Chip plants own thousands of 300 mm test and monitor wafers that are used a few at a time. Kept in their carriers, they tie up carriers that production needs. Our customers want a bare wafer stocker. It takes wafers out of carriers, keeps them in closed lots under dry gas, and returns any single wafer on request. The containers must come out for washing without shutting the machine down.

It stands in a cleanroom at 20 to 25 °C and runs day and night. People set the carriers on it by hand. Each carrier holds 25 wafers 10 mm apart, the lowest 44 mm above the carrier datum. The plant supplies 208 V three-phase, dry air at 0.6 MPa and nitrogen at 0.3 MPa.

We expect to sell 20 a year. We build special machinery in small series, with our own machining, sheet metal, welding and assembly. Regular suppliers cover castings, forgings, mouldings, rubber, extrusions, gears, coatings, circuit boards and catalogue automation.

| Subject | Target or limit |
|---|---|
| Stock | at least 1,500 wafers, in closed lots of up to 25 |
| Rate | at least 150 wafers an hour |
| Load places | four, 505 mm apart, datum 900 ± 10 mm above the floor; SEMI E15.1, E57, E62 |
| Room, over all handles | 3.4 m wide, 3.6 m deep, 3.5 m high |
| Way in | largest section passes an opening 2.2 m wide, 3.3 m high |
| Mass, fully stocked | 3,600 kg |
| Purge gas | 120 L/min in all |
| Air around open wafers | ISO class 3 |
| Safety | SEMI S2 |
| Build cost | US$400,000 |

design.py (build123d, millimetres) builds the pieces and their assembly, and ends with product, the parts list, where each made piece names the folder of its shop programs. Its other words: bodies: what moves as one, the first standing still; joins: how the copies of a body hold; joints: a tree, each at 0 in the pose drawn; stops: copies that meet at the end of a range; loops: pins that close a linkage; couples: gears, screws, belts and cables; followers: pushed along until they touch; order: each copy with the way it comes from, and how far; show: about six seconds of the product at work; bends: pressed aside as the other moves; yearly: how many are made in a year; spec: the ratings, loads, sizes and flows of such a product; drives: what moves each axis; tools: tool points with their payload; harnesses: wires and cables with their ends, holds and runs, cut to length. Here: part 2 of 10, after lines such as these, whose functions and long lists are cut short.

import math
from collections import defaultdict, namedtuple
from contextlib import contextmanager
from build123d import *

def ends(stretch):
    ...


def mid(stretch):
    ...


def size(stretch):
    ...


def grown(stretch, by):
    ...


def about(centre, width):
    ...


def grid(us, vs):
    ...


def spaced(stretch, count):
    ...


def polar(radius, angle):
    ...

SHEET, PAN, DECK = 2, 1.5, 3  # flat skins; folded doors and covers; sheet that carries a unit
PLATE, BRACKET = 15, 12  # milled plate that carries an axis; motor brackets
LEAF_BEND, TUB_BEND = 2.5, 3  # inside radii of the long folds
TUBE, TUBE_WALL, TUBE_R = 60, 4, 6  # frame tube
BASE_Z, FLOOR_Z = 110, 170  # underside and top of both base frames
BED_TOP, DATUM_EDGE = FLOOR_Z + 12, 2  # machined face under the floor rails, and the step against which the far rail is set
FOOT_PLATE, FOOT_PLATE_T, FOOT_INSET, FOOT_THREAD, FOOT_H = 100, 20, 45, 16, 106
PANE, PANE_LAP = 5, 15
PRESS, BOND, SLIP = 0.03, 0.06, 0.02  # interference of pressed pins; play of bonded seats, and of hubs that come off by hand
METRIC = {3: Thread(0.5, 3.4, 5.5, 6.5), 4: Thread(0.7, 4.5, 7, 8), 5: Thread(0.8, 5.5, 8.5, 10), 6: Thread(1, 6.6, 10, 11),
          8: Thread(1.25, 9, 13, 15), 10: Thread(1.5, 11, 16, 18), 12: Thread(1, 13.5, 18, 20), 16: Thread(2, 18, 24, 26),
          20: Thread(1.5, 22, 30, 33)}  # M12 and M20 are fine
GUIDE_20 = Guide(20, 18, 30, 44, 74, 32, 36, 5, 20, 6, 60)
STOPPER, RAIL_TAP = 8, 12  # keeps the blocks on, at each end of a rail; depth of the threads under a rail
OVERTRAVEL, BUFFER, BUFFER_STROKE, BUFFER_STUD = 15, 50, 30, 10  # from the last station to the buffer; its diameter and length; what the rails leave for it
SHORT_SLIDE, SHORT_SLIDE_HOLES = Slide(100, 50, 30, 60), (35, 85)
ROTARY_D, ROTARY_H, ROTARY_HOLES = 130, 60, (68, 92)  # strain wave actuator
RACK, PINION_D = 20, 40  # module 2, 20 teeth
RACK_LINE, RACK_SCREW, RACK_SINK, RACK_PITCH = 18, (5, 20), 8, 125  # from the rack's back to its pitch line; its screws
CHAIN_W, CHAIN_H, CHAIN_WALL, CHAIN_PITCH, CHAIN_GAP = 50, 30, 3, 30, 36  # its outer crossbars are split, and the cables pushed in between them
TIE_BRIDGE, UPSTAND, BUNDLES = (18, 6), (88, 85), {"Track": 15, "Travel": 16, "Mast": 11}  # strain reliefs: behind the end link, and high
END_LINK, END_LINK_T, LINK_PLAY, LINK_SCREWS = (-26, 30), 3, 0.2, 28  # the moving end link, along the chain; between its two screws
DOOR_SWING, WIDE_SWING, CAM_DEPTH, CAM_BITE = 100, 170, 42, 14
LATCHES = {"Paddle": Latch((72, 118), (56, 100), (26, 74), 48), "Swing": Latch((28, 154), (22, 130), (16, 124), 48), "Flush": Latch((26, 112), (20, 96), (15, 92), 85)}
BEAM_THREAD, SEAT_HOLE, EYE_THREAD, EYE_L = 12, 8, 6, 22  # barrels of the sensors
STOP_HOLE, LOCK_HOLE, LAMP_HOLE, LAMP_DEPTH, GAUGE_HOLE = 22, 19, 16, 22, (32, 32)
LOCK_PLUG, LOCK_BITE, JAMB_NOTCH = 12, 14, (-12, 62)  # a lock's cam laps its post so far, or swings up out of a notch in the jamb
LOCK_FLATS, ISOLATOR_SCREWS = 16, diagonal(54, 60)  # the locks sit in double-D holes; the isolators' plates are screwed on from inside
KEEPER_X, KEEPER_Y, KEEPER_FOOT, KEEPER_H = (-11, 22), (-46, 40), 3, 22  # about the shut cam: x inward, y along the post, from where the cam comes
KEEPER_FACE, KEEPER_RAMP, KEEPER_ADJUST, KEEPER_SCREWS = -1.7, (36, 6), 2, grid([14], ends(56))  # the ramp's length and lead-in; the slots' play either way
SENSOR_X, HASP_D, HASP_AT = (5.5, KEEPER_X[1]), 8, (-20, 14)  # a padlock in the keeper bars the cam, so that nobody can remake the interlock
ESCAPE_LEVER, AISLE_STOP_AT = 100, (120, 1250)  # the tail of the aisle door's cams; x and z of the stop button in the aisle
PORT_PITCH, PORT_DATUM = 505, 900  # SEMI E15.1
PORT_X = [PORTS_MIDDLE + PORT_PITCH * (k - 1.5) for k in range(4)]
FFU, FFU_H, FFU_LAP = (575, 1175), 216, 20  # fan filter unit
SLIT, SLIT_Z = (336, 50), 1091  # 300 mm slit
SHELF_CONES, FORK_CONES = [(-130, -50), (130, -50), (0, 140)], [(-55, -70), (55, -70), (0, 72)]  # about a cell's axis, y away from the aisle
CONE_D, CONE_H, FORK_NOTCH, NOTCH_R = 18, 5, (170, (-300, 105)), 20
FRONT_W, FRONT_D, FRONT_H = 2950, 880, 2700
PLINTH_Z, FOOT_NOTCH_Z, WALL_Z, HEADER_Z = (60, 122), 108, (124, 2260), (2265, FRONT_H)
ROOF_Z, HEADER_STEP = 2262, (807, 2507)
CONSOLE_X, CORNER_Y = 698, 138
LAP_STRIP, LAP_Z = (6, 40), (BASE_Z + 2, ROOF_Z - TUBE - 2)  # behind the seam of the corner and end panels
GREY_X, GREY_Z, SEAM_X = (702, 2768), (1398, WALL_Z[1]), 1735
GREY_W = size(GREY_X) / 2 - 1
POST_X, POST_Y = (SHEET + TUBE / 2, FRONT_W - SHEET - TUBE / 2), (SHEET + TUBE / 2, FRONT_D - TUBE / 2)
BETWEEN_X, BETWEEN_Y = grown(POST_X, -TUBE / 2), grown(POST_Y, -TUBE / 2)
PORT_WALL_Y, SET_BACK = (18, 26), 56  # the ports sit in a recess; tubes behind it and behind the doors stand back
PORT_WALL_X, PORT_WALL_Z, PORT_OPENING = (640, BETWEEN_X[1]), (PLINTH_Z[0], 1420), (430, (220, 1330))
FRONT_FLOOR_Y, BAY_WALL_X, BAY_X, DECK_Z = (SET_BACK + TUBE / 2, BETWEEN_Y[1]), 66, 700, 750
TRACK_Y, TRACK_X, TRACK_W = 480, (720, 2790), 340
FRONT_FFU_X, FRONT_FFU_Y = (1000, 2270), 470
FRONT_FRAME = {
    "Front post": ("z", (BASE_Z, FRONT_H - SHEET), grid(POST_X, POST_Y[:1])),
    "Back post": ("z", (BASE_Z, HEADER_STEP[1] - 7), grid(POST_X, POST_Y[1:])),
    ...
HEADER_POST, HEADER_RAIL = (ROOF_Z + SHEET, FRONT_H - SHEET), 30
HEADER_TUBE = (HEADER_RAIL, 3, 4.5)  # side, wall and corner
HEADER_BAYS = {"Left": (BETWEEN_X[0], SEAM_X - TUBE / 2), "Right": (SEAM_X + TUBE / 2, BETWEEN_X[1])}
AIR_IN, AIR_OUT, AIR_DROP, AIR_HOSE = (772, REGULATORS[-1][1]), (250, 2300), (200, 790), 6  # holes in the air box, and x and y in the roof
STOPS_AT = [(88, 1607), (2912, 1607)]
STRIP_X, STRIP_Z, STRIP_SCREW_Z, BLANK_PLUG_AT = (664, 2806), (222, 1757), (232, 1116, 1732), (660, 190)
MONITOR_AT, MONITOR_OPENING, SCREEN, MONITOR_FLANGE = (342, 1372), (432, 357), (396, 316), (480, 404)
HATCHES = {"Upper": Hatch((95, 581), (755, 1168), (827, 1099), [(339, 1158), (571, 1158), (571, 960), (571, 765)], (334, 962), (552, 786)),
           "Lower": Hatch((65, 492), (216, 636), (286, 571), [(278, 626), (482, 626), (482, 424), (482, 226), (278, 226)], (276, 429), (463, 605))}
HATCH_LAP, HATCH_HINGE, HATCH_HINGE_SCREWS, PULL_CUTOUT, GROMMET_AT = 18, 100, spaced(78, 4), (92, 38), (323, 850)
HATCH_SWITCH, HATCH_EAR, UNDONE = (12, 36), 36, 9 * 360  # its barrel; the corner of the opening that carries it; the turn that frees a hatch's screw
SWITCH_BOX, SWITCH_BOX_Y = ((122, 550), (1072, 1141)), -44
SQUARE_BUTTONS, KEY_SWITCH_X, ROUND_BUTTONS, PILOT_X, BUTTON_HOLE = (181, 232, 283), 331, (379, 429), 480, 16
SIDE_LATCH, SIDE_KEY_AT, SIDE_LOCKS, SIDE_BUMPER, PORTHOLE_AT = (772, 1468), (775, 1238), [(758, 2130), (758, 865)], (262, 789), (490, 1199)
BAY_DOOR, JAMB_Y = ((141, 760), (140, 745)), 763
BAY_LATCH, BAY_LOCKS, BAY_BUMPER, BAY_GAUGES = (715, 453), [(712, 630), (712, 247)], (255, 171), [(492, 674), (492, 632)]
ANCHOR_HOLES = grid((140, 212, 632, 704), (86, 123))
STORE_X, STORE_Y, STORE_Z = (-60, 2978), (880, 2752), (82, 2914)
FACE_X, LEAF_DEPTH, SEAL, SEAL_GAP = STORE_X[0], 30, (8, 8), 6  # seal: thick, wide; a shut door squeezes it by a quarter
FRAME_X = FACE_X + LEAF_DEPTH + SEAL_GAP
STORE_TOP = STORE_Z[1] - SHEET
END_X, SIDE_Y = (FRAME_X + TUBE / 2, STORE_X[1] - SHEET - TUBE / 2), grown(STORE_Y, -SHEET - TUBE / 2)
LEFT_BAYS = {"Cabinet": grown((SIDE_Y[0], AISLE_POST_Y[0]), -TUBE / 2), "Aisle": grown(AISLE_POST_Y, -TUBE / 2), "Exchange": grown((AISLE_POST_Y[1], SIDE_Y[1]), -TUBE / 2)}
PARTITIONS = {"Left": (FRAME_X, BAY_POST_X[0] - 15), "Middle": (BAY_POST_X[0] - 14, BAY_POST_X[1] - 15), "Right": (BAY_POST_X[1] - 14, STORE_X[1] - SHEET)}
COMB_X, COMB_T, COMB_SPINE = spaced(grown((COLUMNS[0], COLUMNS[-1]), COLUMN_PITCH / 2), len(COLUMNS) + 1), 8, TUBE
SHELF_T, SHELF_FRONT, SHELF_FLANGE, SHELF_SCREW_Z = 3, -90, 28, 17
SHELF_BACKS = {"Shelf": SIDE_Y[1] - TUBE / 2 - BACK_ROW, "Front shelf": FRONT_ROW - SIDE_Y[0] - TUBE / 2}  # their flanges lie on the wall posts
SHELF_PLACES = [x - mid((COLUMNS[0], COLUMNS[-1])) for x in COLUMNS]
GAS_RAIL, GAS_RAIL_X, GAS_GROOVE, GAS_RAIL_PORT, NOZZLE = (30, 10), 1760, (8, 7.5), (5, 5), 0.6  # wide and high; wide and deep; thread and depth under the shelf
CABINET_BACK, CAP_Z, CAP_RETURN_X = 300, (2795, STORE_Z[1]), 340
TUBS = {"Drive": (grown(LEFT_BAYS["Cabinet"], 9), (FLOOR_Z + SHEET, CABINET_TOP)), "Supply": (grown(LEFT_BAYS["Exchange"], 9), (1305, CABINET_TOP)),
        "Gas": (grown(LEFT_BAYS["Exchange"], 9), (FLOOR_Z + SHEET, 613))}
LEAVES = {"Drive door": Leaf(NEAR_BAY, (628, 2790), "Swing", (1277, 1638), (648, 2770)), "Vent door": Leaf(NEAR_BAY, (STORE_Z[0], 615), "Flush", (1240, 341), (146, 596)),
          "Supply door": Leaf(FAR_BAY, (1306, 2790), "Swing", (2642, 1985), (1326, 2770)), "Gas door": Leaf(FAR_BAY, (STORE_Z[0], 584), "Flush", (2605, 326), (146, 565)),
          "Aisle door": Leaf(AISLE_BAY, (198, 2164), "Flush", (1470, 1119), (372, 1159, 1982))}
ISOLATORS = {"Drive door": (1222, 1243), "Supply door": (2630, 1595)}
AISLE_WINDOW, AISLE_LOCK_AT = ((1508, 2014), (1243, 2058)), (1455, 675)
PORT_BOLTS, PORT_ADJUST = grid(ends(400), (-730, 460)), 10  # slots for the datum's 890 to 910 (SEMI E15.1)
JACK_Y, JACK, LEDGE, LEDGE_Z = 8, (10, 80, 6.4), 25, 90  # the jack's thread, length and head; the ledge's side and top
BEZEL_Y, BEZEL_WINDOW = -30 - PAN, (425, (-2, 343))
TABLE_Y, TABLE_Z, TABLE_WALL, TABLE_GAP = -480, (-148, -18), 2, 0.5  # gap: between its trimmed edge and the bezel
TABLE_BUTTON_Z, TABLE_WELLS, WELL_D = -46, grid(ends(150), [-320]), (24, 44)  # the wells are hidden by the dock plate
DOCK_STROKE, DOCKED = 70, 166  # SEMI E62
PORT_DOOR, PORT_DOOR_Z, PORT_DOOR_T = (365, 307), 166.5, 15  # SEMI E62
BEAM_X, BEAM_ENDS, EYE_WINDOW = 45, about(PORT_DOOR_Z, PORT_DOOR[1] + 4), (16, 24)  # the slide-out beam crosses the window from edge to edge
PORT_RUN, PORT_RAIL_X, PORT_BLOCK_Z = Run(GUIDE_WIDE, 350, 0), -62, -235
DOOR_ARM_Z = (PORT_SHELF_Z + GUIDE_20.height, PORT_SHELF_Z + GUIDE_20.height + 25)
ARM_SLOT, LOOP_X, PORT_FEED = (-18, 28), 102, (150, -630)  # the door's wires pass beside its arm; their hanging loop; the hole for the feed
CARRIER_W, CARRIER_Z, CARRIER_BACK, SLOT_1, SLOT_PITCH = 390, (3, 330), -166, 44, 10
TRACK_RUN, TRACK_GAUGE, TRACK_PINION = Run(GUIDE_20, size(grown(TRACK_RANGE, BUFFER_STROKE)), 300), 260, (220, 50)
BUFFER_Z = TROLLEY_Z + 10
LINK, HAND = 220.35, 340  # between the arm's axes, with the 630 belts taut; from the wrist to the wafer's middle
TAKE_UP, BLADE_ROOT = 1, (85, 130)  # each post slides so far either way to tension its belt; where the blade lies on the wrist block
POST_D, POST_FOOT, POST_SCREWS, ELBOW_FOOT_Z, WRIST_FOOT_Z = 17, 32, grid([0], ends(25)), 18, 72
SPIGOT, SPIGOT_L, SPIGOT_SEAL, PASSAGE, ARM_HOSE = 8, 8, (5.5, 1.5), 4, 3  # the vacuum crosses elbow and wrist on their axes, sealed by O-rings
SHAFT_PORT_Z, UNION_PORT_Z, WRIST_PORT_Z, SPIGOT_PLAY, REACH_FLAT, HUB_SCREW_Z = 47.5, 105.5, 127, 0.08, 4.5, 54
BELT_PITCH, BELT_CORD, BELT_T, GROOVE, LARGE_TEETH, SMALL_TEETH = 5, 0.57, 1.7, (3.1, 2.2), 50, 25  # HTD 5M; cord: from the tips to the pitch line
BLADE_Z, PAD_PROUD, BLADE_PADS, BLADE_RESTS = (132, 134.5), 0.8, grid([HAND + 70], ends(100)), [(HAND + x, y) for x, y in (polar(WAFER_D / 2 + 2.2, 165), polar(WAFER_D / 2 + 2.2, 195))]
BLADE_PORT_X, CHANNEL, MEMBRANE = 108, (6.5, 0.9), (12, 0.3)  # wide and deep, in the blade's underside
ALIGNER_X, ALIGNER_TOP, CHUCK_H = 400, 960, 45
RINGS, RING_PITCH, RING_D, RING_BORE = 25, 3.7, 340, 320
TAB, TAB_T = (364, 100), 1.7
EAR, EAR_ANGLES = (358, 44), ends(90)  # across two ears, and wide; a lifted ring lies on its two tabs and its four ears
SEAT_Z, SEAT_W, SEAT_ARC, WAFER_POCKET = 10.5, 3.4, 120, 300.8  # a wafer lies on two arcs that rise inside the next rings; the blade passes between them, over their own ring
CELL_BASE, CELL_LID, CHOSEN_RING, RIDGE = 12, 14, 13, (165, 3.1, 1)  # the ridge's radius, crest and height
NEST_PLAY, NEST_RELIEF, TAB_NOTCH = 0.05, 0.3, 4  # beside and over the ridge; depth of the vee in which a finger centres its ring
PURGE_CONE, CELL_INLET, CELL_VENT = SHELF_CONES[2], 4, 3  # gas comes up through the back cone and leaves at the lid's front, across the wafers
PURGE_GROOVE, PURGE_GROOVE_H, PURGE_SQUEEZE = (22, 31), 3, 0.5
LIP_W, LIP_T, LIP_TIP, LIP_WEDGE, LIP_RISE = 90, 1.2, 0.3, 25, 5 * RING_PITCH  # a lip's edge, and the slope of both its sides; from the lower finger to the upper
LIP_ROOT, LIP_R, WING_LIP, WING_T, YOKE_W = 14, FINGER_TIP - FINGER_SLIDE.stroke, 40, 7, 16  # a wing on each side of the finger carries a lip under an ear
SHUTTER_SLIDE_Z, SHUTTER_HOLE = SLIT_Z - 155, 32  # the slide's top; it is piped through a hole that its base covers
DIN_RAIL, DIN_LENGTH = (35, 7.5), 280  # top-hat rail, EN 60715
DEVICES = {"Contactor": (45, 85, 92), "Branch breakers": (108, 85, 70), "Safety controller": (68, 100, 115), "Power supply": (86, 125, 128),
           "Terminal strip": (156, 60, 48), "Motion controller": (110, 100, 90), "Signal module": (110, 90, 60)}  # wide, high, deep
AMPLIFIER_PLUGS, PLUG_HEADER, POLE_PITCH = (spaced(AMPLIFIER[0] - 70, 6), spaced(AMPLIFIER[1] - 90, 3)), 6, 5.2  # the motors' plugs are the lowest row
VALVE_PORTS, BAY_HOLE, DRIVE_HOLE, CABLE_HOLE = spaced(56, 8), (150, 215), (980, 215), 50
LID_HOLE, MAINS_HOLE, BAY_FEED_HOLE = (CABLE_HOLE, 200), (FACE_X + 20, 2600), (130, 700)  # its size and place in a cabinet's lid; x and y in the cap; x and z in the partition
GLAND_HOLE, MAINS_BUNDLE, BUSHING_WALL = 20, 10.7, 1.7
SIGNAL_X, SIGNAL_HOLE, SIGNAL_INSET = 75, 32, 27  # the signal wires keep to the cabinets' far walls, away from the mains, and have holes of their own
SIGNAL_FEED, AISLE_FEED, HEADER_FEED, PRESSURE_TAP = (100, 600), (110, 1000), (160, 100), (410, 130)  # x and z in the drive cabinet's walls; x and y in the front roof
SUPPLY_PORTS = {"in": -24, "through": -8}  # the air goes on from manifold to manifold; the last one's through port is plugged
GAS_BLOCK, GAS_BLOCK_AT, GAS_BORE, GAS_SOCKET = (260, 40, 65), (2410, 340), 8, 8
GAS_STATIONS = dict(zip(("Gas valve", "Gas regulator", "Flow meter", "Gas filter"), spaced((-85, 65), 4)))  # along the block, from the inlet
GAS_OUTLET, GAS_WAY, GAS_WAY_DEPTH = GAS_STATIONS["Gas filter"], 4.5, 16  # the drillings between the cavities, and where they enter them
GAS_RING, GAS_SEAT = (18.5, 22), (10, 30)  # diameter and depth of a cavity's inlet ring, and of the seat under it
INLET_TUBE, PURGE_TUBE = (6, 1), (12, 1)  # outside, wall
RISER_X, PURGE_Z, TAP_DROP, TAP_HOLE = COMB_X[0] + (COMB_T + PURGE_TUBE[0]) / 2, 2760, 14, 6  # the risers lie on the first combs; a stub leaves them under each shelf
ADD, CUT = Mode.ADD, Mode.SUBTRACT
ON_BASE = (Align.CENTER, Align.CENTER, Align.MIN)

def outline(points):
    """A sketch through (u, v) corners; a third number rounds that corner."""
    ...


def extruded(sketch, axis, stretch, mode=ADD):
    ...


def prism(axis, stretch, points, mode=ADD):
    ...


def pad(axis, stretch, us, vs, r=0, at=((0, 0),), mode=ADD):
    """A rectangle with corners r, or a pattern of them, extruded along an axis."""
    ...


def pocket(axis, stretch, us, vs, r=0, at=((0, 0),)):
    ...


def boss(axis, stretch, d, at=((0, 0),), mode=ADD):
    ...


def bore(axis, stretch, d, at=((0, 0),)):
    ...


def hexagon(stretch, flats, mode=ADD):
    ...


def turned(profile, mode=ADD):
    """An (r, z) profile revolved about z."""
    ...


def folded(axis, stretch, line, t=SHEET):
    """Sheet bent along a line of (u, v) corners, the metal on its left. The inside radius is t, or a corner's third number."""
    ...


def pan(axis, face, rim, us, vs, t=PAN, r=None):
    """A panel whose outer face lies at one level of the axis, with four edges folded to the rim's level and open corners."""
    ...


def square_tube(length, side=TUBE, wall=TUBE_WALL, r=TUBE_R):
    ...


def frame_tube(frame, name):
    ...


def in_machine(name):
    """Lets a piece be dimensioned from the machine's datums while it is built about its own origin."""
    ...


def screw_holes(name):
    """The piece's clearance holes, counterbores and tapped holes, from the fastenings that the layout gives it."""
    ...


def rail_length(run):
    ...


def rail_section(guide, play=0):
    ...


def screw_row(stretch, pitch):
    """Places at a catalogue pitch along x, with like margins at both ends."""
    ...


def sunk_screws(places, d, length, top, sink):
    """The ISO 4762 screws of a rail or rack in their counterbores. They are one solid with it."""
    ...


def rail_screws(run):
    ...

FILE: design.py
def guide_rail(run):
    """Along x from 0, with a stopper at each end and a screw in every hole."""
    length, guide = rail_length(run), run.guide
    prism("x", (0, length), rail_section(guide))
    pad("z", (guide.rail_h, guide.height - 2), STOPPER, guide.rail_w, at=[(STOPPER / 2, 0), (length - STOPPER / 2, 0)])
    sunk_screws(*rail_screws(run))


def rack_length(run):
    return run.travel + 30


def rack_screws(run):
    return screw_row(rack_length(run), RACK_PITCH), *RACK_SCREW, RACK, RACK_SINK


def toothed_rack(run):
    pad("z", (0, RACK), rack_length(run), RACK_LINE)  # from its back to its pitch line
    sunk_screws(*rack_screws(run))


def guide_block(guide):
    pad("z", (3.5, guide.height), guide.block_l, guide.block_w)
    prism("x", guide.block_l, rail_section(guide, 0.03), CUT)


def motor_case(motor):
    """The flange's face is z = 0 and the shaft points up; encoder cap and plug housing are at the far end."""
    pad("z", (20 - motor.length, 0), motor.flange, motor.flange, 3)
    boss("z", (-motor.length, 20 - motor.length), motor.flange - 2)
    pad("z", (-motor.length, 16 - motor.length), (0, motor.flange / 2 + 6), 18)
    boss("z", (0, 2), motor.pilot)
    bore("z", (-30, 2), motor.shaft + 0.06)


def motor_spindle(motor, nut, length):
    """A ball screw that is its motor's shaft."""
    boss("z", (-30, 4), motor.shaft)
    boss("z", (4, length), nut.screw)


def ball_nut(nut):
    """The flange bears on z = 0."""
    boss("z", (0, nut.collar), nut.flange)
    boss("z", (-nut.length, 0), nut.body)
    bore("z", (-nut.length, nut.collar), nut.screw + 0.06)


def slide_rib(slide, play=0):
    w, h = slide.width / 4 + play, slide.height / 2
    return [(1.5 - w, h - 1), (w - 1.5, h - 1), (w, h + 1.5 + play), (-w, h + 1.5 + play)]


def slide_body(slide):
    """A guided slide along x from 0; the table's dog runs in the slot."""
    pad("z", (0, slide.height / 2 - 1), (0, slide.length), slide.width)
    prism("x", (0, slide.length), slide_rib(slide))
    pocket("z", (slide.height / 2 - 1, slide.height), about(slide.length / 2, slide.stroke + 8), 4.2)


def slide_table(slide):
    pad("z", (slide.height / 2 - 0.8, slide.height), (0, slide.length), slide.width)
    prism("x", (0, slide.length), slide_rib(slide, 0.04), CUT)
    pad("z", (slide.height / 2 - 0.8, slide.height), about((slide.length - slide.stroke) / 2, 8), 4)


def stem(d, depth, wall):
    """The part of a panel device behind its hole, with the barbs that latch behind a wall."""
    r = d / 2 - 0.05
    turned([(0, 0), (r, 0), (r, -wall), (r + 0.45, -wall), (r - 0.3, -wall - 2), (r - 0.3, -depth), (0, -depth)])


def square_stem(cutout, depth, wall):
    w, h = cutout[0] - 0.1, cutout[1] / 2 - 0.05
    side = [(h, 0), (h, -wall), (h + 0.45, -wall), (h - 0.3, -wall - 2), (h - 0.3, -depth)]
    prism("x", w, side + [(-u, v) for u, v in side[::-1]])


def bushing(hole, wall, length=6):
    """Lines a hole in a wall, whose face is z = 0."""
    turned([(0, 0), (hole / 2 + 2.5, 0), (hole / 2 + 2.5, 1.5, 1), (0, 1.5)])
    stem(hole, length, wall)
    bore("z", (-length, 1.5), hole - 2 * BUSHING_WALL)


def lamp(wall):
    turned([(0, 0), (11, 0), (11, 2.5, 2), (0, 2.5)])
    stem(LAMP_HOLE, LAMP_DEPTH, wall)


def photo_eye():
    boss("z", (-EYE_L, 0), EYE_THREAD)
    hexagon((0, 1.2), 8)


def chain_runs(chain, travel, back):
    """The straight lengths of the fixed and the moving run, when the moving end can still go `back` toward the bend."""
    straight = chain.links * CHAIN_PITCH - math.pi * chain.radius
    return (straight + travel / 2 - back) / 2, (straight - travel / 2 + back) / 2


def energy_chain(chain, runs):
    """About its bend; both runs go along +x, the fixed one below."""
    r, (fixed, moving), rim = chain.radius, runs, (CHAIN_H - CHAIN_WALL) / 2

    def link(s):
        angle = min(180, max(0, math.degrees((s - fixed) / r)))
        return Pos(max(0, fixed - s, s - fixed - math.pi * r), 0) * Rot(0, 0, -angle) * Pos(0, -r)

    middles, pins = ([link((k + shift) * CHAIN_PITCH) for k in range(1, chain.links)] for shift in (0.5, 0))
    with BuildSketch() as cheeks:
        for radius, beyond, mode in ((r + CHAIN_H / 2, 0, ADD), (r - CHAIN_H / 2, 1, CUT)):
            SlotCenterPoint((max(runs) + beyond, 0), (0, 0), 2 * radius, mode=mode)
        for end, align in ((fixed, Align.MAX), (moving, Align.MIN)):
            with Locations((end, 0)):
                Rectangle(4 * max(runs), 2 * r, align=(Align.MIN, align), mode=CUT)
        with Locations(*[pin * Pos(0, CHAIN_H / 2) for pin in pins]):
            Rectangle(8, 8, rotation=45, mode=CUT)
    for side in (1, -1):
        extruded(cheeks.sketch, "y", (side * (CHAIN_W / 2 - CHAIN_WALL), side * CHAIN_W / 2))
    for height, stretches in ((rim, [CHAIN_W]), (-rim, [(side * CHAIN_GAP / 2, side * CHAIN_W / 2) for side in (1, -1)])):
        with BuildSketch() as bars:
            with Locations(*[middle * Pos(0, height) for middle in middles]):
                Rectangle(10, CHAIN_WALL - 1)
        for stretch in stretches:
            extruded(bars.sketch, "y", stretch)
    base = -r - CHAIN_H / 2
    pad("z", (base, base + CHAIN_WALL), (fixed - CHAIN_PITCH, fixed + 10), CHAIN_W)
    pad("z", (base, base + TIE_BRIDGE[1]), about(fixed + TIE_BRIDGE[0], 16), 16)
    pocket("z", (base, base + TIE_BRIDGE[1] - 2), about(fixed + TIE_BRIDGE[0], 9), 16)


def chain_bracket(foot, top, at):
    """From a carriage's deck up and out over the chain, whose end link is screwed under it."""
    folded("x", about(at[0], 64), [(at[1] - CHAIN_W / 2 - 5, top), (foot, top), (foot, 0), (foot + 36, 0)], DECK)


def chain_top(chain):
    return FLOOR_Z + SHEET + 2 * chain.radius + CHAIN_H + LINK_PLAY + END_LINK_T


def end_link():
    """A chain's moving end: its cheeks snap on the pins of the last link, and its tongue takes the cables' tie."""
    under, inside = CHAIN_H / 2 + LINK_PLAY, CHAIN_W + 2 * LINK_PLAY
    pad("z", (under, under + END_LINK_T), END_LINK, inside + 2 * END_LINK_T)
    for side in (1, -1):
        prism("y", (side * inside / 2, side * (inside / 2 + END_LINK_T)), [(END_LINK[0], under), (END_LINK[0], -12, 11), (0, -12, 11), (0, under)])


def keyed_shaft(motor, length):
    boss("z", (-30, length), motor.shaft)
    pad("z", (length - 20, length - 2), (0, motor.shaft / 2 + 2), 5)


def pinion(motor, plate):
    """A gearhead's output shaft with its pinion, drawn at the pitch circle, from a flange that stands on a plate of that thickness."""
    width = (plate + GUIDE_20.height - RACK - 4, plate + GUIDE_20.height - 2)
    boss("z", (-30, width[0]), motor.shaft)
    boss("z", width, PINION_D - 0.2)


def cones(places, z=0, play=0, mode=ADD):
    with Locations(*[(x, y, z) for x, y in places]):
        Cone(CONE_D / 2 + play, CONE_D / 2 - CONE_H, CONE_H + play, align=ON_BASE, mode=mode)


def latch_body(latch):
    pad("z", (0, 3), *latch.face, 6)
    square_stem(latch.cutout, 18, PAN)
    bore("z", (-18, 3), 10.1)


def latch_lever(latch):
    pad("z", (3.1, 9), *latch.lever, 4)
    cam_spindle()


def cam_spindle():
    boss("z", (1.5 - CAM_DEPTH, 4), 10)
    pad("z", (-CAM_DEPTH - 4, 0), 7, 7)


def latch_cam(latch, tail=9):
    pad("z", about(-CAM_DEPTH, 3), (-tail, latch.reach - 9), 18, 6)
    prism("x", (9, latch.reach), [(-9, -CAM_DEPTH - 0.5), (-4, 1.5 - CAM_DEPTH), (-9, 1.5 - CAM_DEPTH)], CUT)  # the leading edge's bevel
    pocket("z", about(-CAM_DEPTH, 3), 7 - 2 * PRESS, 7 - 2 * PRESS)


def cranked_cam(depth, gap, tail=9):
    """It reaches behind a post whose back lies so deep behind the door's face, and whose side so far from the lock."""
    folded("y", 18, [(gap + LOCK_BITE, -depth - 0.3), (21, -depth - 0.3), (21, 1.5 - CAM_DEPTH), (-tail, 1.5 - CAM_DEPTH)], 3)
    pocket("z", about(-CAM_DEPTH, 3), 7 - 2 * PRESS, 7 - 2 * PRESS)


def latch_cutout(kind, face, at):
    pocket("x", about(face, 6), *LATCHES[kind].cutout, at=[at])


def lock_barrel():
    turned([(0, 0), (12.5, 0), (12.5, 3), (9, 6), (0, 6)])
    stem(LOCK_HOLE, 16, PAN)
    pocket("z", (-16, 0), LOCK_HOLE, 4, at=grid([0], ends(LOCK_FLATS + 3.9)))
    bore("z", (-16, 6), LOCK_PLUG + 0.06)
    bore("z", (-12, -2), LOCK_PLUG + 2.06)


def key_plug():
    boss("z", (-16, 10), LOCK_PLUG)
    boss("z", (-11.95, -2.05), LOCK_PLUG + 2)
    pocket("z", (6, 10), 2, 9)
    cam_spindle()


def lock_holes(stretch, places):
    with BuildSketch() as sketch:
        with Locations(*places):
            Circle(LOCK_HOLE / 2)
        with Locations(*[(y, z + side) for y, z in places for side in ends(LOCK_FLATS + 4)]):
            Rectangle(LOCK_HOLE, 4, mode=CUT)
    extruded(sketch.sketch, "x", stretch, CUT)


def hatch_leaf(hatch):
    pad("y", (-SHEET, 0), hatch.xs, hatch.zs, 3)
    pocket("y", (-SHEET, 0), *PULL_CUTOUT, at=[hatch.pull])
    bore("y", (-SHEET, 0), METRIC[4].clearance, hatch.screws)


def header_side(xs):
    step_y, step_z = HEADER_STEP
    prism("x", xs, [(SHEET + 1, HEADER_Z[0]), (FRONT_D - 1, HEADER_Z[0]), (FRONT_D - 1, step_z), (step_y, step_z), (step_y, FRONT_H), (SHEET + 1, FRONT_H)])


def switch_holes(stretch, d):
    bore("y", stretch, d, grid((*SQUARE_BUTTONS, KEY_SWITCH_X, *ROUND_BUTTONS), [mid(SWITCH_BOX[1])]))
    bore("y", stretch, 3, grid([PILOT_X], spaced(about(mid(SWITCH_BOX[1]), 28), 3)))


def square_button():
    pad("z", (0, 5), 30, 30, 2)
    pad("z", (5, 8), 24, 24, 1)
    stem(BUTTON_HOLE, 32, 2 * PAN)


def partition(side):
    pad("y", (STORE_Y[0], STORE_Y[0] + SHEET), PARTITIONS[side], STORE_Z)


def transfer_slit(x):
    pocket("y", about(STORE_Y[0], 6), *SLIT, 1, [(x, SLIT_Z)])
    bore("y", about(STORE_Y[0], 6), SHUTTER_HOLE, [(x, SHUTTER_SLIDE_Z - SHORT_SLIDE.length / 2)])


def store_floor(ys):
    level = (FLOOR_Z, FLOOR_Z + SHEET)
    pad("z", level, grown(END_X, -TUBE / 2), ys)
    pocket("z", level, 12, grown(ys, -50), at=grid([x + dx for x in (560, 1020, 1560, 2200, 2730) for dx in spaced(300, 9)], [0]))


def comb(spine_y, row_y, levels):
    """An upright that is stitched to the wall behind it, with an arm under each shelf, notched for the gas rail."""
    way = math.copysign(1, row_y - spine_y)
    back, root, tip = spine_y - way * COMB_SPINE / 2, spine_y + way * COMB_SPINE / 2, row_y - way * SHELF_FRONT
    near, far = (row_y - way * v for v in about(PURGE_CONE[1], GAS_RAIL[0] + 2))
    arms = [corner for top in (z - SHELF_T for z in levels) for corner in (
        (root, top - 45), (tip, top - 20), (tip, top), (near, top), (near, top - GAS_RAIL[1] - 1), (far, top - GAS_RAIL[1] - 1), (far, top), (root, top))]
    prism("x", about(COMB_X[0], COMB_T), [(back, FLOOR_Z), (root, FLOOR_Z), *arms, (root, STORE_TOP - TUBE), (back, STORE_TOP - TUBE)])


def shelf_sheet(name):
    """Five places, each with a notch for the fork and three embossed cones, of which the back one is a gas nozzle; y runs away from the aisle."""
    seats, back = [(x + u, v) for x in SHELF_PLACES for u, v in SHELF_CONES], SHELF_BACKS[name]
    folded("x", COMB_X[-1] - COMB_X[0] + 20, [(SHELF_FRONT, -SHELF_T), (back, -SHELF_T), (back, SHELF_FLANGE)], SHELF_T)
    pocket("z", (-SHELF_T, 0), *FORK_NOTCH, NOTCH_R, grid(SHELF_PLACES, [0]))
    cones(seats)
    cones(seats, -SHELF_T, mode=CUT)
    bore("z", (0, CONE_H), NOZZLE, grid(SHELF_PLACES, PURGE_CONE[1:]))
    screw_holes(name)


def tub(name):
    (near, far), zs = TUBS[name]
    folded("z", zs, [(FRAME_X + TUBE, near), (CABINET_BACK, near, TUB_BEND), (CABINET_BACK, far, TUB_BEND), (FRAME_X + TUBE, far)])


def tub_lid(name):
    pad("z", (0, SHEET), (0, CABINET_BACK - FRAME_X - TUBE), size(TUBS[name][0]))
    bore("z", (0, SHEET), LID_HOLE[0], [(LID_HOLE[1], 0)])
    bore("z", (0, SHEET), SIGNAL_HOLE, [(SIGNAL_X - FRAME_X - TUBE, size(TUBS[name][0]) / 2 - SIGNAL_INSET)])


def store_leaf(name):
    leaf = LEAVES[name]
    pan("x", FACE_X, FACE_X + LEAF_DEPTH, leaf.ys, leaf.zs, r=LEAF_BEND)
    latch_cutout(leaf.latch, FACE_X, leaf.latch_at)
    if name in ISOLATORS:
        bore("x", about(FACE_X, 6), 40, [ISOLATORS[name]])


def store_window(window):
    pocket("x", about(FACE_X, 6), *window, 40)


def store_pane(window):
    pad("z", (-PANE, 0), size(window[0]) + 2 * PANE_LAP, size(window[1]) + 2 * PANE_LAP, 40)


def door_seal(name, short_of_hinges=0):
    ys, zs = size(LEAVES[name].ys), (-size(LEAVES[name].zs), 0)
    pad("z", (0, SEAL[0]), (-ys / 2, ys / 2 - short_of_hinges), zs)
    pocket("z", (0, SEAL[0]), grown(ys, -SEAL[1]), grown(zs, -SEAL[1]))


def table_section(z, side, front, nose=None):
    """The table cover's plan at one height, drawn in from its skirt at the sides and the front; with a nose, the plan of its inside."""
    corner = (136 - 1.1 * side, TABLE_Y + front, 24) if nose is None else (136 - nose, TABLE_Y + front, 24 - TABLE_WALL)
    half = [(215 - min(side, front), BEZEL_Y - TABLE_GAP), (235 - side, -95), (235 - side, -290, 400 - side), corner]
    return outline(half + [(-p[0], *p[1:]) for p in half[::-1]]).moved(Pos(0, 0, z))


def table_wells(low, high, inset, mode):
    with Locations(*[(x, y, low) for x, y in TABLE_WELLS]):
        Cone(WELL_D[0] / 2 - inset, WELL_D[1] / 2 - inset, high - low, align=ON_BASE, mode=mode)


def carrier_plan(inset):
    half = [(170 - inset, DOCKED - 30), (170 - inset, -65, 60), (95 - inset / 2, CARRIER_BACK + inset, 25)]
    return half + [(-p[0], *p[1:]) for p in half[::-1]]


def link_plan(stretch, root_d, tip_d, mode=ADD, length=LINK):
    """Two circles a link apart, and their tangents."""
    angle = math.degrees(math.acos((root_d - tip_d) / 2 / length))
    (ax, ay), (bx, by) = polar(root_d / 2, angle), polar(tip_d / 2, angle)
    with BuildSketch() as sketch:
        with BuildLine():
            ThreePointArc((ax, ay), (-root_d / 2, 0), (ax, -ay))
            Line((ax, -ay), (length + bx, -by))
            ThreePointArc((length + bx, -by), (length + tip_d / 2, 0), (length + bx, by))
            Line((length + bx, by), (ax, ay))
        make_face()
    extruded(sketch.sketch, "z", stretch, mode)


def belt_grooves(stretch, d, teeth):
    w, depth = GROOVE
    with BuildSketch() as sketch:
        with PolarLocations(d / 2, teeth):
            SlotOverall(2 * depth, w)
    extruded(sketch.sketch, "z", stretch, CUT)


def vacuum_post(foot, floor, seat, top):
    """A flange in the arm's floor, a shoulder and a seat for two bearings, and a sealed spigot; a hose enters the flange from -x."""
    r, spigot, root, groove = POST_D / 2 + 0.005, (SPIGOT - SPIGOT_PLAY) / 2, SPIGOT_SEAL[0] / 2, seal_groove(top)
    turned([(0, foot), (POST_FOOT / 2 - 0.02, foot), (POST_FOOT / 2 - 0.02, floor), (9.75, floor), (9.75, seat), (r, seat), (r, top - 0.5), (r - 0.5, top), (spigot, top),
            (spigot, groove[0]), (root, groove[0]), (root, groove[1]), (spigot, groove[1]), (spigot, top + SPIGOT_L - 1), (spigot - 0.5, top + SPIGOT_L), (0, top + SPIGOT_L)])
    bore("z", (mid((foot, floor)) - 2, top + SPIGOT_L), PASSAGE)
    bore("x", (-POST_FOOT / 2, 0), ARM_HOSE, [(0, mid((foot, floor)))])


def slot(stretch, d, at, play=TAKE_UP):
    """A hole along z that is drawn out along x, so far either way."""
    with BuildSketch() as sketch:
        with Locations(*at):
            SlotCenterToCenter(2 * play, d)
    extruded(sketch.sketch, "z", stretch, CUT)


def post_seat(under, foot, floor, screw):
    """The oblong socket at a link's tip, in which a draw screw pulls the post outward; slots for the screws that then clamp it; a trench for its hose."""
    places = [(LINK + x, y) for x, y in POST_SCREWS]
    slot((foot, floor), POST_FOOT + 0.04, [(LINK, 0)])
    slot((under, foot), METRIC[screw].clearance, places)
    slot((under, under + screw + 0.2), METRIC[screw].counterbore, places)
    pocket("z", (foot, floor), (LINK / 2, LINK), 12, 5)


def blade_channel(width, depth, mode):
    """From the wrist's port to both pads."""
    (tip, side), fork = BLADE_PADS[1], HAND - 70
    with BuildSketch() as sketch:
        for way in (1, -1):
            line = [Vector(BLADE_PORT_X, 0), Vector(fork - 2 * side, 0), Vector(fork, way * side), Vector(tip, way * side)]
            for a, b in zip(line, line[1:]):
                SlotCenterPoint((a + b) / 2, b, width)
    extruded(sketch.sketch, "z", (BLADE_Z[0], BLADE_Z[0] + depth), mode)


def port_openings():
    """(xs, zs, corner) of the port plate's window, the slot for the door's arm, the ways for the beam's leads, and the bolts' slots."""
    return [(PORT_DOOR[0] + 4, about(PORT_DOOR_Z, PORT_DOOR[1] + 4), 18), (ARM_SLOT, (DOOR_ARM_Z[0] - PORT_RUN.travel - 10, DOOR_ARM_Z[1] + 30), 8),
            *((about(BEAM_X, EYE_WINDOW[0]), about(z, EYE_WINDOW[1]), 4) for z in grown(BEAM_ENDS, EYE_L + EYE_WINDOW[1] / 2)),
            *((about(x, METRIC[8].clearance), about(z, METRIC[8].clearance + 2 * PORT_ADJUST), 4) for x, z in PORT_BOLTS)]


def nest_ridge(z, mode=ADD):
    """The cone that centres each ring on the one below, and makes the labyrinth; or the groove that takes it."""
    foot = about(RIDGE[0], RIDGE[1] + 2 * (RIDGE[2] + NEST_PLAY * (mode == CUT)))
    height = RIDGE[2] + NEST_RELIEF * (mode == CUT)
    turned([(foot[0], z), (foot[1], z), (foot[1] - height, z + height), (foot[0] + height, z + height)], mode)


def tabs_and_ears(stretch):
    pad("z", stretch, *TAB, 6)
    with Locations(*[Rot(0, 0, angle) for angle in EAR_ANGLES]):
        pad("z", stretch, *EAR, 6)


def on_wing(u, v, *radius):
    """A corner in a finger's plan, so far behind the edge of its left wing's lip and so far along it."""
    x, y, _ = Vector(LIP_R + u, v).rotate(Axis.Z, EAR_ANGLES[1])
    return x - LIP_R, y, *radius


def finger_lips():
    """The middle of each lip's edge, and its width."""
    return [(Pos(-LIP_R, 0) * Rot(0, 0, angle) * Pos(LIP_R, 0), WING_LIP if angle else LIP_W) for angle in (0, *EAR_ANGLES)]


def lifting_tabs(top):
    tabs_and_ears((RING_PITCH - TAB_T, top))
    for way in (1, -1):
        prism("z", (0, top), [(way * (TAB[0] / 2 - TAB_NOTCH), 0, 1.5), *((way * (TAB[0] / 2 + 1), y) for y in ends(2 * TAB_NOTCH + 2))], CUT)


def seat_underside():
    return [(WAFER_POCKET / 2 - SEAT_W, SEAT_Z - 1.5), (WAFER_POCKET / 2 + 0.1, SEAT_Z - 1.5), (RING_BORE / 2 - 0.5, 0)]


def ring_arcs(profile):
    """An (r, z) profile revolved over both sides of a cell ring."""
    arc = revolve(outline(profile).moved(Plane.XZ.location), Axis.Z, SEAT_ARC, mode=Mode.PRIVATE)
    with PolarLocations(0, 2, -SEAT_ARC / 2):
        add(arc)


def cell_sockets():
    cones(SHELF_CONES + FORK_CONES, 0, 0.2, CUT)
    inner, outer = (d / 2 for d in PURGE_GROOVE)
    with Locations(PURGE_CONE):
        turned([(inner, 0), (outer, 0), (outer, PURGE_GROOVE_H), (inner, PURGE_GROOVE_H)], CUT)


def rail_device(name):
    """A housing with a row of terminals on each shoulder, and claws for the top-hat rail."""
    (w, h, d), (rail_w, rail_h) = DEVICES[name], DIN_RAIL
    side = [(rail_w / 2, rail_h), (rail_w / 2, rail_h - 1), (rail_w / 2 - 0.8, rail_h - 1), (rail_w / 2 + 0.5, 4), (h / 2, 4), (h / 2, d - 18), (h / 2 - 16, d - 18), (h / 2 - 16, d)]
    prism("x", w, side + [(-u, v) for u, v in side[::-1]])
    bore("z", (d - 26, d - 18), 3.6, grid(poles(name), ends(h - 16)))


def poles(name):
    """Where the terminals lie across a device on the rail."""
    w = DEVICES[name][0]
    count = int((w - 8) / POLE_PITCH)
    return spaced((count - 1) * POLE_PITCH, count) if name in ("Terminal strip", "Motion controller", "Safety controller", "Signal module") else spaced(w - 16, w // 14)


def manifold():
    pad("z", (0, 18), 64, 90)
    pad("z", (18, 46), 62, 13, at=grid([0], spaced(45, 4)))
    bore("x", (-32, -20), 4, grid(VALVE_PORTS, [9]))
    bore("x", (17, 32), AIR_HOSE, grid(SUPPLY_PORTS.values(), [9]))


def cartridge(d, height):
    """A gas part that screws into the block. Gas enters all round its neck and leaves by its nose, at whatever angle it tightens.
    Its FKM rings, on the nose and under the collar, are one solid with it."""
    nose, tip = GAS_SEAT[0] / 2, 1 - GAS_SEAT[1]
    turned([(0, tip), (nose - 0.2, tip), (nose - 0.2, tip + 2), (nose, tip + 2), (nose, tip + 4), (nose - 0.2, tip + 4), (nose - 0.2, -21), (7, -21), (7, -12), (10, -12), (10, 0),
            (12, 0), (12, 12), (d / 2, 12), (d / 2, height, 3), (0, height)])
    hexagon((0, 10), 27)
    bore("x", 16, GAS_BORE - 3, [(0, -GAS_WAY_DEPTH)])
    bore("z", (tip, 3 - GAS_WAY_DEPTH), GAS_BORE - 2)


def gas_links():
    """For each cavity but the last: its x, the foot of the drilling under its seat, and where the drilling that meets it at 45 degrees crosses the next cavity's mouth."""
    xs, top = list(GAS_STATIONS.values()), GAS_BLOCK[2]
    mouths = [x - GAS_RING[0] / 2 + GAS_WAY_DEPTH - 1 for x in xs[1:]]
    return [(x, top - (mouth - x), mouth) for x, mouth in zip(xs, mouths)]


def riser_taps(name, y, levels):
    with in_machine(name):
        bore("x", (RISER_X, RISER_X + PURGE_TUBE[0]), TAP_HOLE, [(y, z - TAP_DROP) for z in levels])


def bent_tube(way, tube):
    """From the first of its corners, with bends of three diameters."""
    with BuildLine() as line:
        FilletPolyline(*[Vector(corner) - Vector(way[0]) for corner in way], radius=3 * tube[0])
    with BuildSketch(Plane((0, 0, 0), z_dir=Vector(way[1]) - Vector(way[0]))) as section:
        Circle(tube[0] / 2)
        Circle(tube[0] / 2 - tube[1], mode=CUT)
    add(sweep(section.sketch, line.wire(), mode=Mode.PRIVATE))


# ==================== Pieces: shared units ====================

def make_foot_plate():
    with BuildPart() as piece:
        pad("z", (-FOOT_PLATE_T, 0), FOOT_PLATE, FOOT_PLATE, 10)
        screw_holes("Foot plate")
    return piece.part


def make_levelling_foot():
    with BuildPart() as piece:
        turned([(0, 0), (30, 0), (30, 9, 3), (14, 18), (FOOT_THREAD / 2, 18), (FOOT_THREAD / 2, FOOT_H), (0, FOOT_H)])
        hexagon((18, 31), 22)
        hexagon((BASE_Z - FOOT_PLATE_T - 13, BASE_Z - FOOT_PLATE_T), 24)  # the lock nut that comes with it
    return piece.part


def make_paddle_latch_body():
    with BuildPart() as piece:
        latch_body(LATCHES["Paddle"])
    return piece.part


def make_paddle_latch_lever():
    with BuildPart() as piece:
        latch_lever(LATCHES["Paddle"])
    return piece.part

def make_swing_latch_body():
    with BuildPart() as piece:
        latch_body(LATCHES["Swing"])
    return piece.part


def make_swing_latch_lever():
    with BuildPart() as piece:
        latch_lever(LATCHES["Swing"])
    return piece.part


def make_flush_latch_body():
    with BuildPart() as piece:
        latch_body(LATCHES["Flush"])
    return piece.part


def make_flush_latch_lever():
    with BuildPart() as piece:
        latch_lever(LATCHES["Flush"])
    return piece.part


def make_short_cam():
    with BuildPart() as piece:
        latch_cam(LATCHES["Swing"])
    return piece.part


def make_long_cam():
    with BuildPart() as piece:
        latch_cam(LATCHES["Flush"])
    return piece.part


def make_escape_cam():
    """Its tail is the handle for a person in the aisle."""
    with BuildPart() as piece:
        latch_cam(LATCHES["Flush"], ESCAPE_LEVER)
    return piece.part


def make_keeper():
    """The latch's cam runs up its ramp, draws the door onto its seal, and rests behind its face."""
    with BuildPart() as piece:
        (back, _), (mouth, heel), (run, lead_in) = KEEPER_X, KEEPER_Y, KEEPER_RAMP
        pad("z", (0, KEEPER_FOOT), KEEPER_X, KEEPER_Y)
        prism("z", (0, KEEPER_H), [(back, mouth), (KEEPER_FACE - lead_in, mouth), (KEEPER_FACE, mouth + run, 20), (KEEPER_FACE, heel), (back, heel)])
        slot((0, KEEPER_FOOT), METRIC[4].clearance, KEEPER_SCREWS, KEEPER_ADJUST)
        bore("x", (back, 0), HASP_D, [HASP_AT])
    return piece.part


def make_door_switch():
    """Stands on the keeper's foot; its head senses the shut cam over the keeper's edge, and never touches it. One hangs over the drawer's tabs."""
    with BuildPart() as piece:
        pad("z", (KEEPER_FOOT, 22), SENSOR_X, 80)
        pad("z", (22, KEEPER_H + 13), SENSOR_X, 20, 2)
        screw_holes("Door switch")
    return piece.part


def make_cam_lock():
    """The key works it from outside; from inside its cam always turns."""
    with BuildPart() as piece:
        lock_barrel()
    return piece.part


def make_lock_plug():
    with BuildPart() as piece:
        key_plug()
    return piece.part


def make_side_lock_cam():
    with BuildPart() as cam:
        cranked_cam(BETWEEN_X[0], BETWEEN_Y[1] - SIDE_LOCKS[0][0])
    return cam.part


def make_aisle_lock_cam():
    with BuildPart() as cam:
        cranked_cam(FRAME_X + TUBE - FACE_X, AISLE_LOCK_AT[0] - LEFT_BAYS["Aisle"][0], ESCAPE_LEVER)
    return cam.part


def make_stop_guard():
    with BuildPart() as piece:
        pad("z", (0, 2), 50, 70, 8)
        prism("x", 44, [(-35, 2), (-33, 34), (33, 34), (35, 2)])
        bore("z", (2, 34), 62)
        bore("z", (0, 2), STOP_HOLE + 2)
    return piece.part


def make_stop_button():
    with BuildPart() as piece:
        turned([(0, 0), (14, 0), (14, 16), (20, 16), (20, 28, 6), (0, 31)])
        stem(STOP_HOLE, 40, 2 + SHEET)
    return piece.part


def make_pressure_gauge():
    with BuildPart() as piece:
        pad("z", (0, 7), 38, 38, 2)
        pocket("z", (5.5, 7), 26, 22)
        square_stem(GAUGE_HOLE, 22, SHEET)
    return piece.part


def make_amber_lamp():
    with BuildPart() as piece:
        lamp(SHEET)
    return piece.part


def make_green_lamp():
    with BuildPart() as piece:
        lamp(SHEET)
    return piece.part


def make_red_lamp():
    with BuildPart() as piece:
        lamp(SHEET)
    return piece.part


def make_short_slide_body():
    with BuildPart() as piece:
        slide_body(SHORT_SLIDE)
        screw_holes("Short slide body")
    return piece.part


def make_short_slide_table():
    with BuildPart() as piece:
        slide_table(SHORT_SLIDE)
        screw_holes("Short slide table")
    return piece.part


def make_cell_cone():
    with BuildPart() as piece:
        turned([(0, -8), (2.5, -8), (3 + PRESS, -7), (3 + PRESS, 0), (CONE_D / 2 - 0.4, 0), (CONE_D / 2 - 0.4, 0.4), (CONE_D / 2 - CONE_H, CONE_H), (0, CONE_H)])
    return piece.part


def make_rotary_case():
    with BuildPart() as piece:
        boss("z", (0, ROTARY_H - 14), ROTARY_D)
        bore("z", (0, ROTARY_H), 60.06)
        screw_holes("Rotary case")
    return piece.part


def make_rotary_output():
    with BuildPart() as piece:
        boss("z", (ROTARY_H - 13.95, ROTARY_H), ROTARY_D)
        boss("z", (2, ROTARY_H), 60)
        bore("z", (0, ROTARY_H), 30)
        screw_holes("Rotary output")
    return piece.part


def make_buffer():
    with BuildPart() as buffer:
        turned([(0, -BRACKET), (BUFFER_STUD / 2, -BRACKET), (BUFFER_STUD / 2, 0), (BUFFER / 2, 0), (BUFFER / 2, BUFFER, 6), (0, BUFFER)])
    return buffer.part


def make_buffer_block():
    with BuildPart() as block:
        pad("z", (-BRACKET, 0), BUFFER, (BED_TOP - BUFFER_Z, BUFFER / 2))
        screw_holes("Buffer block")
    return block.part


def make_tall_buffer_block():
    """Stands on the frame, beyond the crane's bed."""
    with BuildPart() as block:
        pad("z", (-BRACKET, 0), 1.6 * BUFFER, (FLOOR_Z - BUFFER_Z, BUFFER / 2))
        screw_holes("Tall buffer block")
    return block.part


# ==================== Pieces: front housing ====================

def make_front_post():
    with BuildPart() as piece:
        frame_tube(FRONT_FRAME, "Front post")
        screw_holes("Front post")
    return piece.part


def make_back_post():
    with BuildPart() as piece:
        frame_tube(FRONT_FRAME, "Back post")
        screw_holes("Back post")
    return piece.part


def make_front_base_rail():
    with BuildPart() as piece:
        frame_tube(FRONT_FRAME, "Front base rail")
        screw_holes("Front base rail")
    return piece.part


def make_front_floor_rail():
    with BuildPart() as piece:
        frame_tube(FRONT_FRAME, "Front floor rail")
    return piece.part


def make_console_post():
    with BuildPart() as piece:
        frame_tube(FRONT_FRAME, "Console post")
    return piece.part


def make_port_lintel():
    with BuildPart() as piece:
        frame_tube(FRONT_FRAME, "Port lintel")
        screw_holes("Port lintel")
    return piece.part


def make_front_top_rail():
    with BuildPart() as piece:
        frame_tube(FRONT_FRAME, "Front top rail")
        screw_holes("Front top rail")
    return piece.part


def make_front_roof_rail():
    with BuildPart() as piece:
        frame_tube(FRONT_FRAME, "Front roof rail")
        screw_holes("Front roof rail")
    return piece.part


def make_header_post():
    with BuildPart() as piece:
        square_tube(size(HEADER_POST))
        screw_holes("Header post")
    return piece.part


def make_left_header_rail():
    with BuildPart() as piece:
        square_tube(size(HEADER_BAYS["Left"]), *HEADER_TUBE)
        screw_holes("Left header rail")
    return piece.part


def make_right_header_rail():
    with BuildPart() as piece:
        square_tube(size(HEADER_BAYS["Right"]), *HEADER_TUBE)
        screw_holes("Right header rail")
    return piece.part


def make_port_wall():
    """The flat face to which the four ports bolt (after SEMI E63)."""
    with BuildPart() as piece:
        with in_machine("Port wall"):
            pad("y", PORT_WALL_Y, PORT_WALL_X, PORT_WALL_Z)
            pocket("y", PORT_WALL_Y, *PORT_OPENING, 10, grid(PORT_X, [0]))
        screw_holes("Port wall")
    return piece.part


def make_port_ledge():
    """Carries the ports on their jacks."""
    with BuildPart() as piece:
        pad("z", (-LEDGE, 0), len(PORT_X) * PORT_PITCH, LEDGE)
        screw_holes("Port ledge")
    return piece.part


def make_track_bed():
    with BuildPart() as piece:
        with in_machine("Track bed"):
            pad("z", (FLOOR_Z, BED_TOP), TRACK_X, about(TRACK_Y, TRACK_W))
            pad("z", (BED_TOP, BED_TOP + DATUM_EDGE), TRACK_X, (TRACK_Y + (TRACK_GAUGE + GUIDE_20.rail_w) / 2, TRACK_Y + TRACK_W / 2))
            pocket("z", (FLOOR_Z, BED_TOP), 520, (TRACK_Y - 95, TRACK_Y + 20), 20, grid(spaced(grown(TRACK_X, -365), 3), [0]))
        screw_holes("Track bed")
    return piece.part


def make_front_floor():
    """Slotted, to let the clean air out."""
    with BuildPart() as piece:
        with in_machine("Front floor"):
            level = (FLOOR_Z, FLOOR_Z + SHEET)
            pad("z", level, (SET_BACK, BETWEEN_X[1]), FRONT_FLOOR_Y)
            pocket("z", level, grown(TRACK_X, 2), about(TRACK_Y, TRACK_W + 4))
            pocket("z", level, 500, 10, at=grid(spaced(grown(TRACK_X, -365), 3), (*range(120, 290, 24), *range(680, 801, 24))))
        screw_holes("Front floor")
    return piece.part


def make_bay_deck():
    """Shuts the controller bay off from the clean room, and carries the aligner."""
    with BuildPart() as piece:
        with in_machine("Bay deck"):
            folded("y", (FRONT_FLOOR_Y[0] + 2, BETWEEN_Y[1] - 1), [(BAY_X, FLOOR_Z + SHEET), (BAY_X, DECK_Z), (BAY_WALL_X, DECK_Z), (BAY_WALL_X, FLOOR_Z + SHEET)], DECK)
            pocket("x", about(BAY_WALL_X, 10), (BAY_DOOR[0][0] + 10, BAY_DOOR[0][1] - 10), (FLOOR_Z + 30, DECK_Z - 40), 10)
            bore("x", about(BAY_X, 10), CABLE_HOLE, [BAY_HOLE])
            bore("z", about(DECK_Z, 10), CABLE_HOLE, [(ALIGNER_X, TRACK_Y)])
        screw_holes("Bay deck")
    return piece.part


def make_front_roof():
    with BuildPart() as piece:
        with in_machine("Front roof"):
            level = (ROOF_Z, ROOF_Z + SHEET)
            pad("z", level, grown(POST_X, TUBE / 2), grown(POST_Y, TUBE / 2))
            pocket("z", level, TUBE + 2, TUBE + 2, at=grid(POST_X, POST_Y))
            pocket("z", level, FFU[1] - 2 * FFU_LAP, FFU[0] - 2 * FFU_LAP, at=grid(FRONT_FFU_X, [FRONT_FFU_Y]))
            bore("z", level, 12, [AIR_DROP])
            bore("z", level, SIGNAL_HOLE, [HEADER_FEED])
            bore("z", level, 4, [PRESSURE_TAP])
        screw_holes("Front roof")
    return piece.part


def make_plinth():
    """Runs round the left corner, notched for the feet."""
    with BuildPart() as piece:
        with in_machine("Plinth"):
            folded("z", (PLINTH_Z[0], BAY_DOOR[1][0] - 3), [(0, FRONT_D), (0, 0), (CONSOLE_X, 0)])
            pocket("x", (0, CONSOLE_X), (0, CORNER_Y - 16), (PLINTH_Z[1], FLOOR_Z))
            pocket("z", (0, FOOT_NOTCH_Z), (0, 82), (0, 66))
            pocket("x", (0, SHEET), (745, FRONT_D + 10), (0, FOOT_NOTCH_Z - 6), 6)
            bore("x", (0, SHEET), 10, ANCHOR_HOLES)
    return piece.part


def make_console_panel():
    with BuildPart() as piece:
        with in_machine("Console panel"):
            face = (0, SHEET)
            folded("z", WALL_Z, [(0, CORNER_Y), (0, 0), (CONSOLE_X, 0), (CONSOLE_X, PORT_WALL_Y[0])])
            pocket("x", face, (CORNER_Y - 17, CORNER_Y), (0, BAY_DOOR[1][0] - 2))
            pocket("y", (0, PORT_WALL_Y[0]), (CONSOLE_X - 5, CONSOLE_X), (ROOF_Z - TUBE - 2, WALL_Z[1]))
            pocket("y", face, *MONITOR_OPENING, 8, [MONITOR_AT])
            for hatch in HATCHES.values():
                pocket("y", face, grown(hatch.xs, -HATCH_LAP), grown(hatch.zs, -HATCH_LAP), 4)
                pocket("y", face, (hatch.xs[0] - 3.5, hatch.xs[0] + 30), HATCH_HINGE + 2, at=grid([0], hatch.hinges))
                pad("y", face, HATCH_EAR, HATCH_EAR, 4, [hatch.switch])
            bore("y", face, STOP_HOLE, STOPS_AT[:1])
            bore("y", face, 40, [BLANK_PLUG_AT])
        screw_holes("Console panel")
    return piece.part


def make_corner_panel():
    with BuildPart() as piece:
        with in_machine("Corner panel"):
            folded("z", (FOOT_NOTCH_Z, WALL_Z[1]), [(GREY_X[1] + 4, PORT_WALL_Y[0]), (GREY_X[1] + 4, 0), (FRONT_W, 0), (FRONT_W, CORNER_Y)])
            pocket("y", (0, PORT_WALL_Y[0]), (GREY_X[1], GREY_X[1] + 9), (GREY_Z[0], WALL_Z[1]))
            bore("y", (0, SHEET), STOP_HOLE, STOPS_AT[1:])
        screw_holes("Corner panel")
    return piece.part


def make_door_jamb():
    with BuildPart() as piece:
        with in_machine("Door jamb"):
            low = BAY_DOOR[1][0] - 2
            folded("z", (FLOOR_Z + 5, BAY_DOOR[1][1] + 6), [(0, FRONT_D), (0, JAMB_Y), (TUBE + 4, JAMB_Y)])
            pocket("y", about(JAMB_Y, 6), (CAM_DEPTH - 1.8, 2 * TUBE), JAMB_NOTCH, 2, [(0, z) for _, z in BAY_LOCKS])
            pad("x", (0, SHEET), (JAMB_Y + 5, FRONT_D), (low, FLOOR_Z + 5))
            pad("x", (0, SHEET), (BETWEEN_Y[1], FRONT_D), (low, WALL_Z[1]))
        screw_holes("Door jamb")
    return piece.part


def make_end_panel():
    with BuildPart() as piece:
        with in_machine("End panel"):
            pad("x", (FRONT_W - SHEET, FRONT_W), (CORNER_Y + 3, FRONT_D - 1), (FOOT_NOTCH_Z, WALL_Z[1]))
        screw_holes("End panel")
    return piece.part


def make_lap_strip():
    with BuildPart() as strip:
        pad("z", (0, size(LAP_Z)), (-LAP_STRIP[0], 0), LAP_STRIP[1])
        screw_holes("Lap strip")
    return strip.part


def make_grey_panel():
    with BuildPart() as piece:
        pad("z", (-SHEET, 0), GREY_W, (0, size(GREY_Z)))
        screw_holes("Grey panel")
    return piece.part
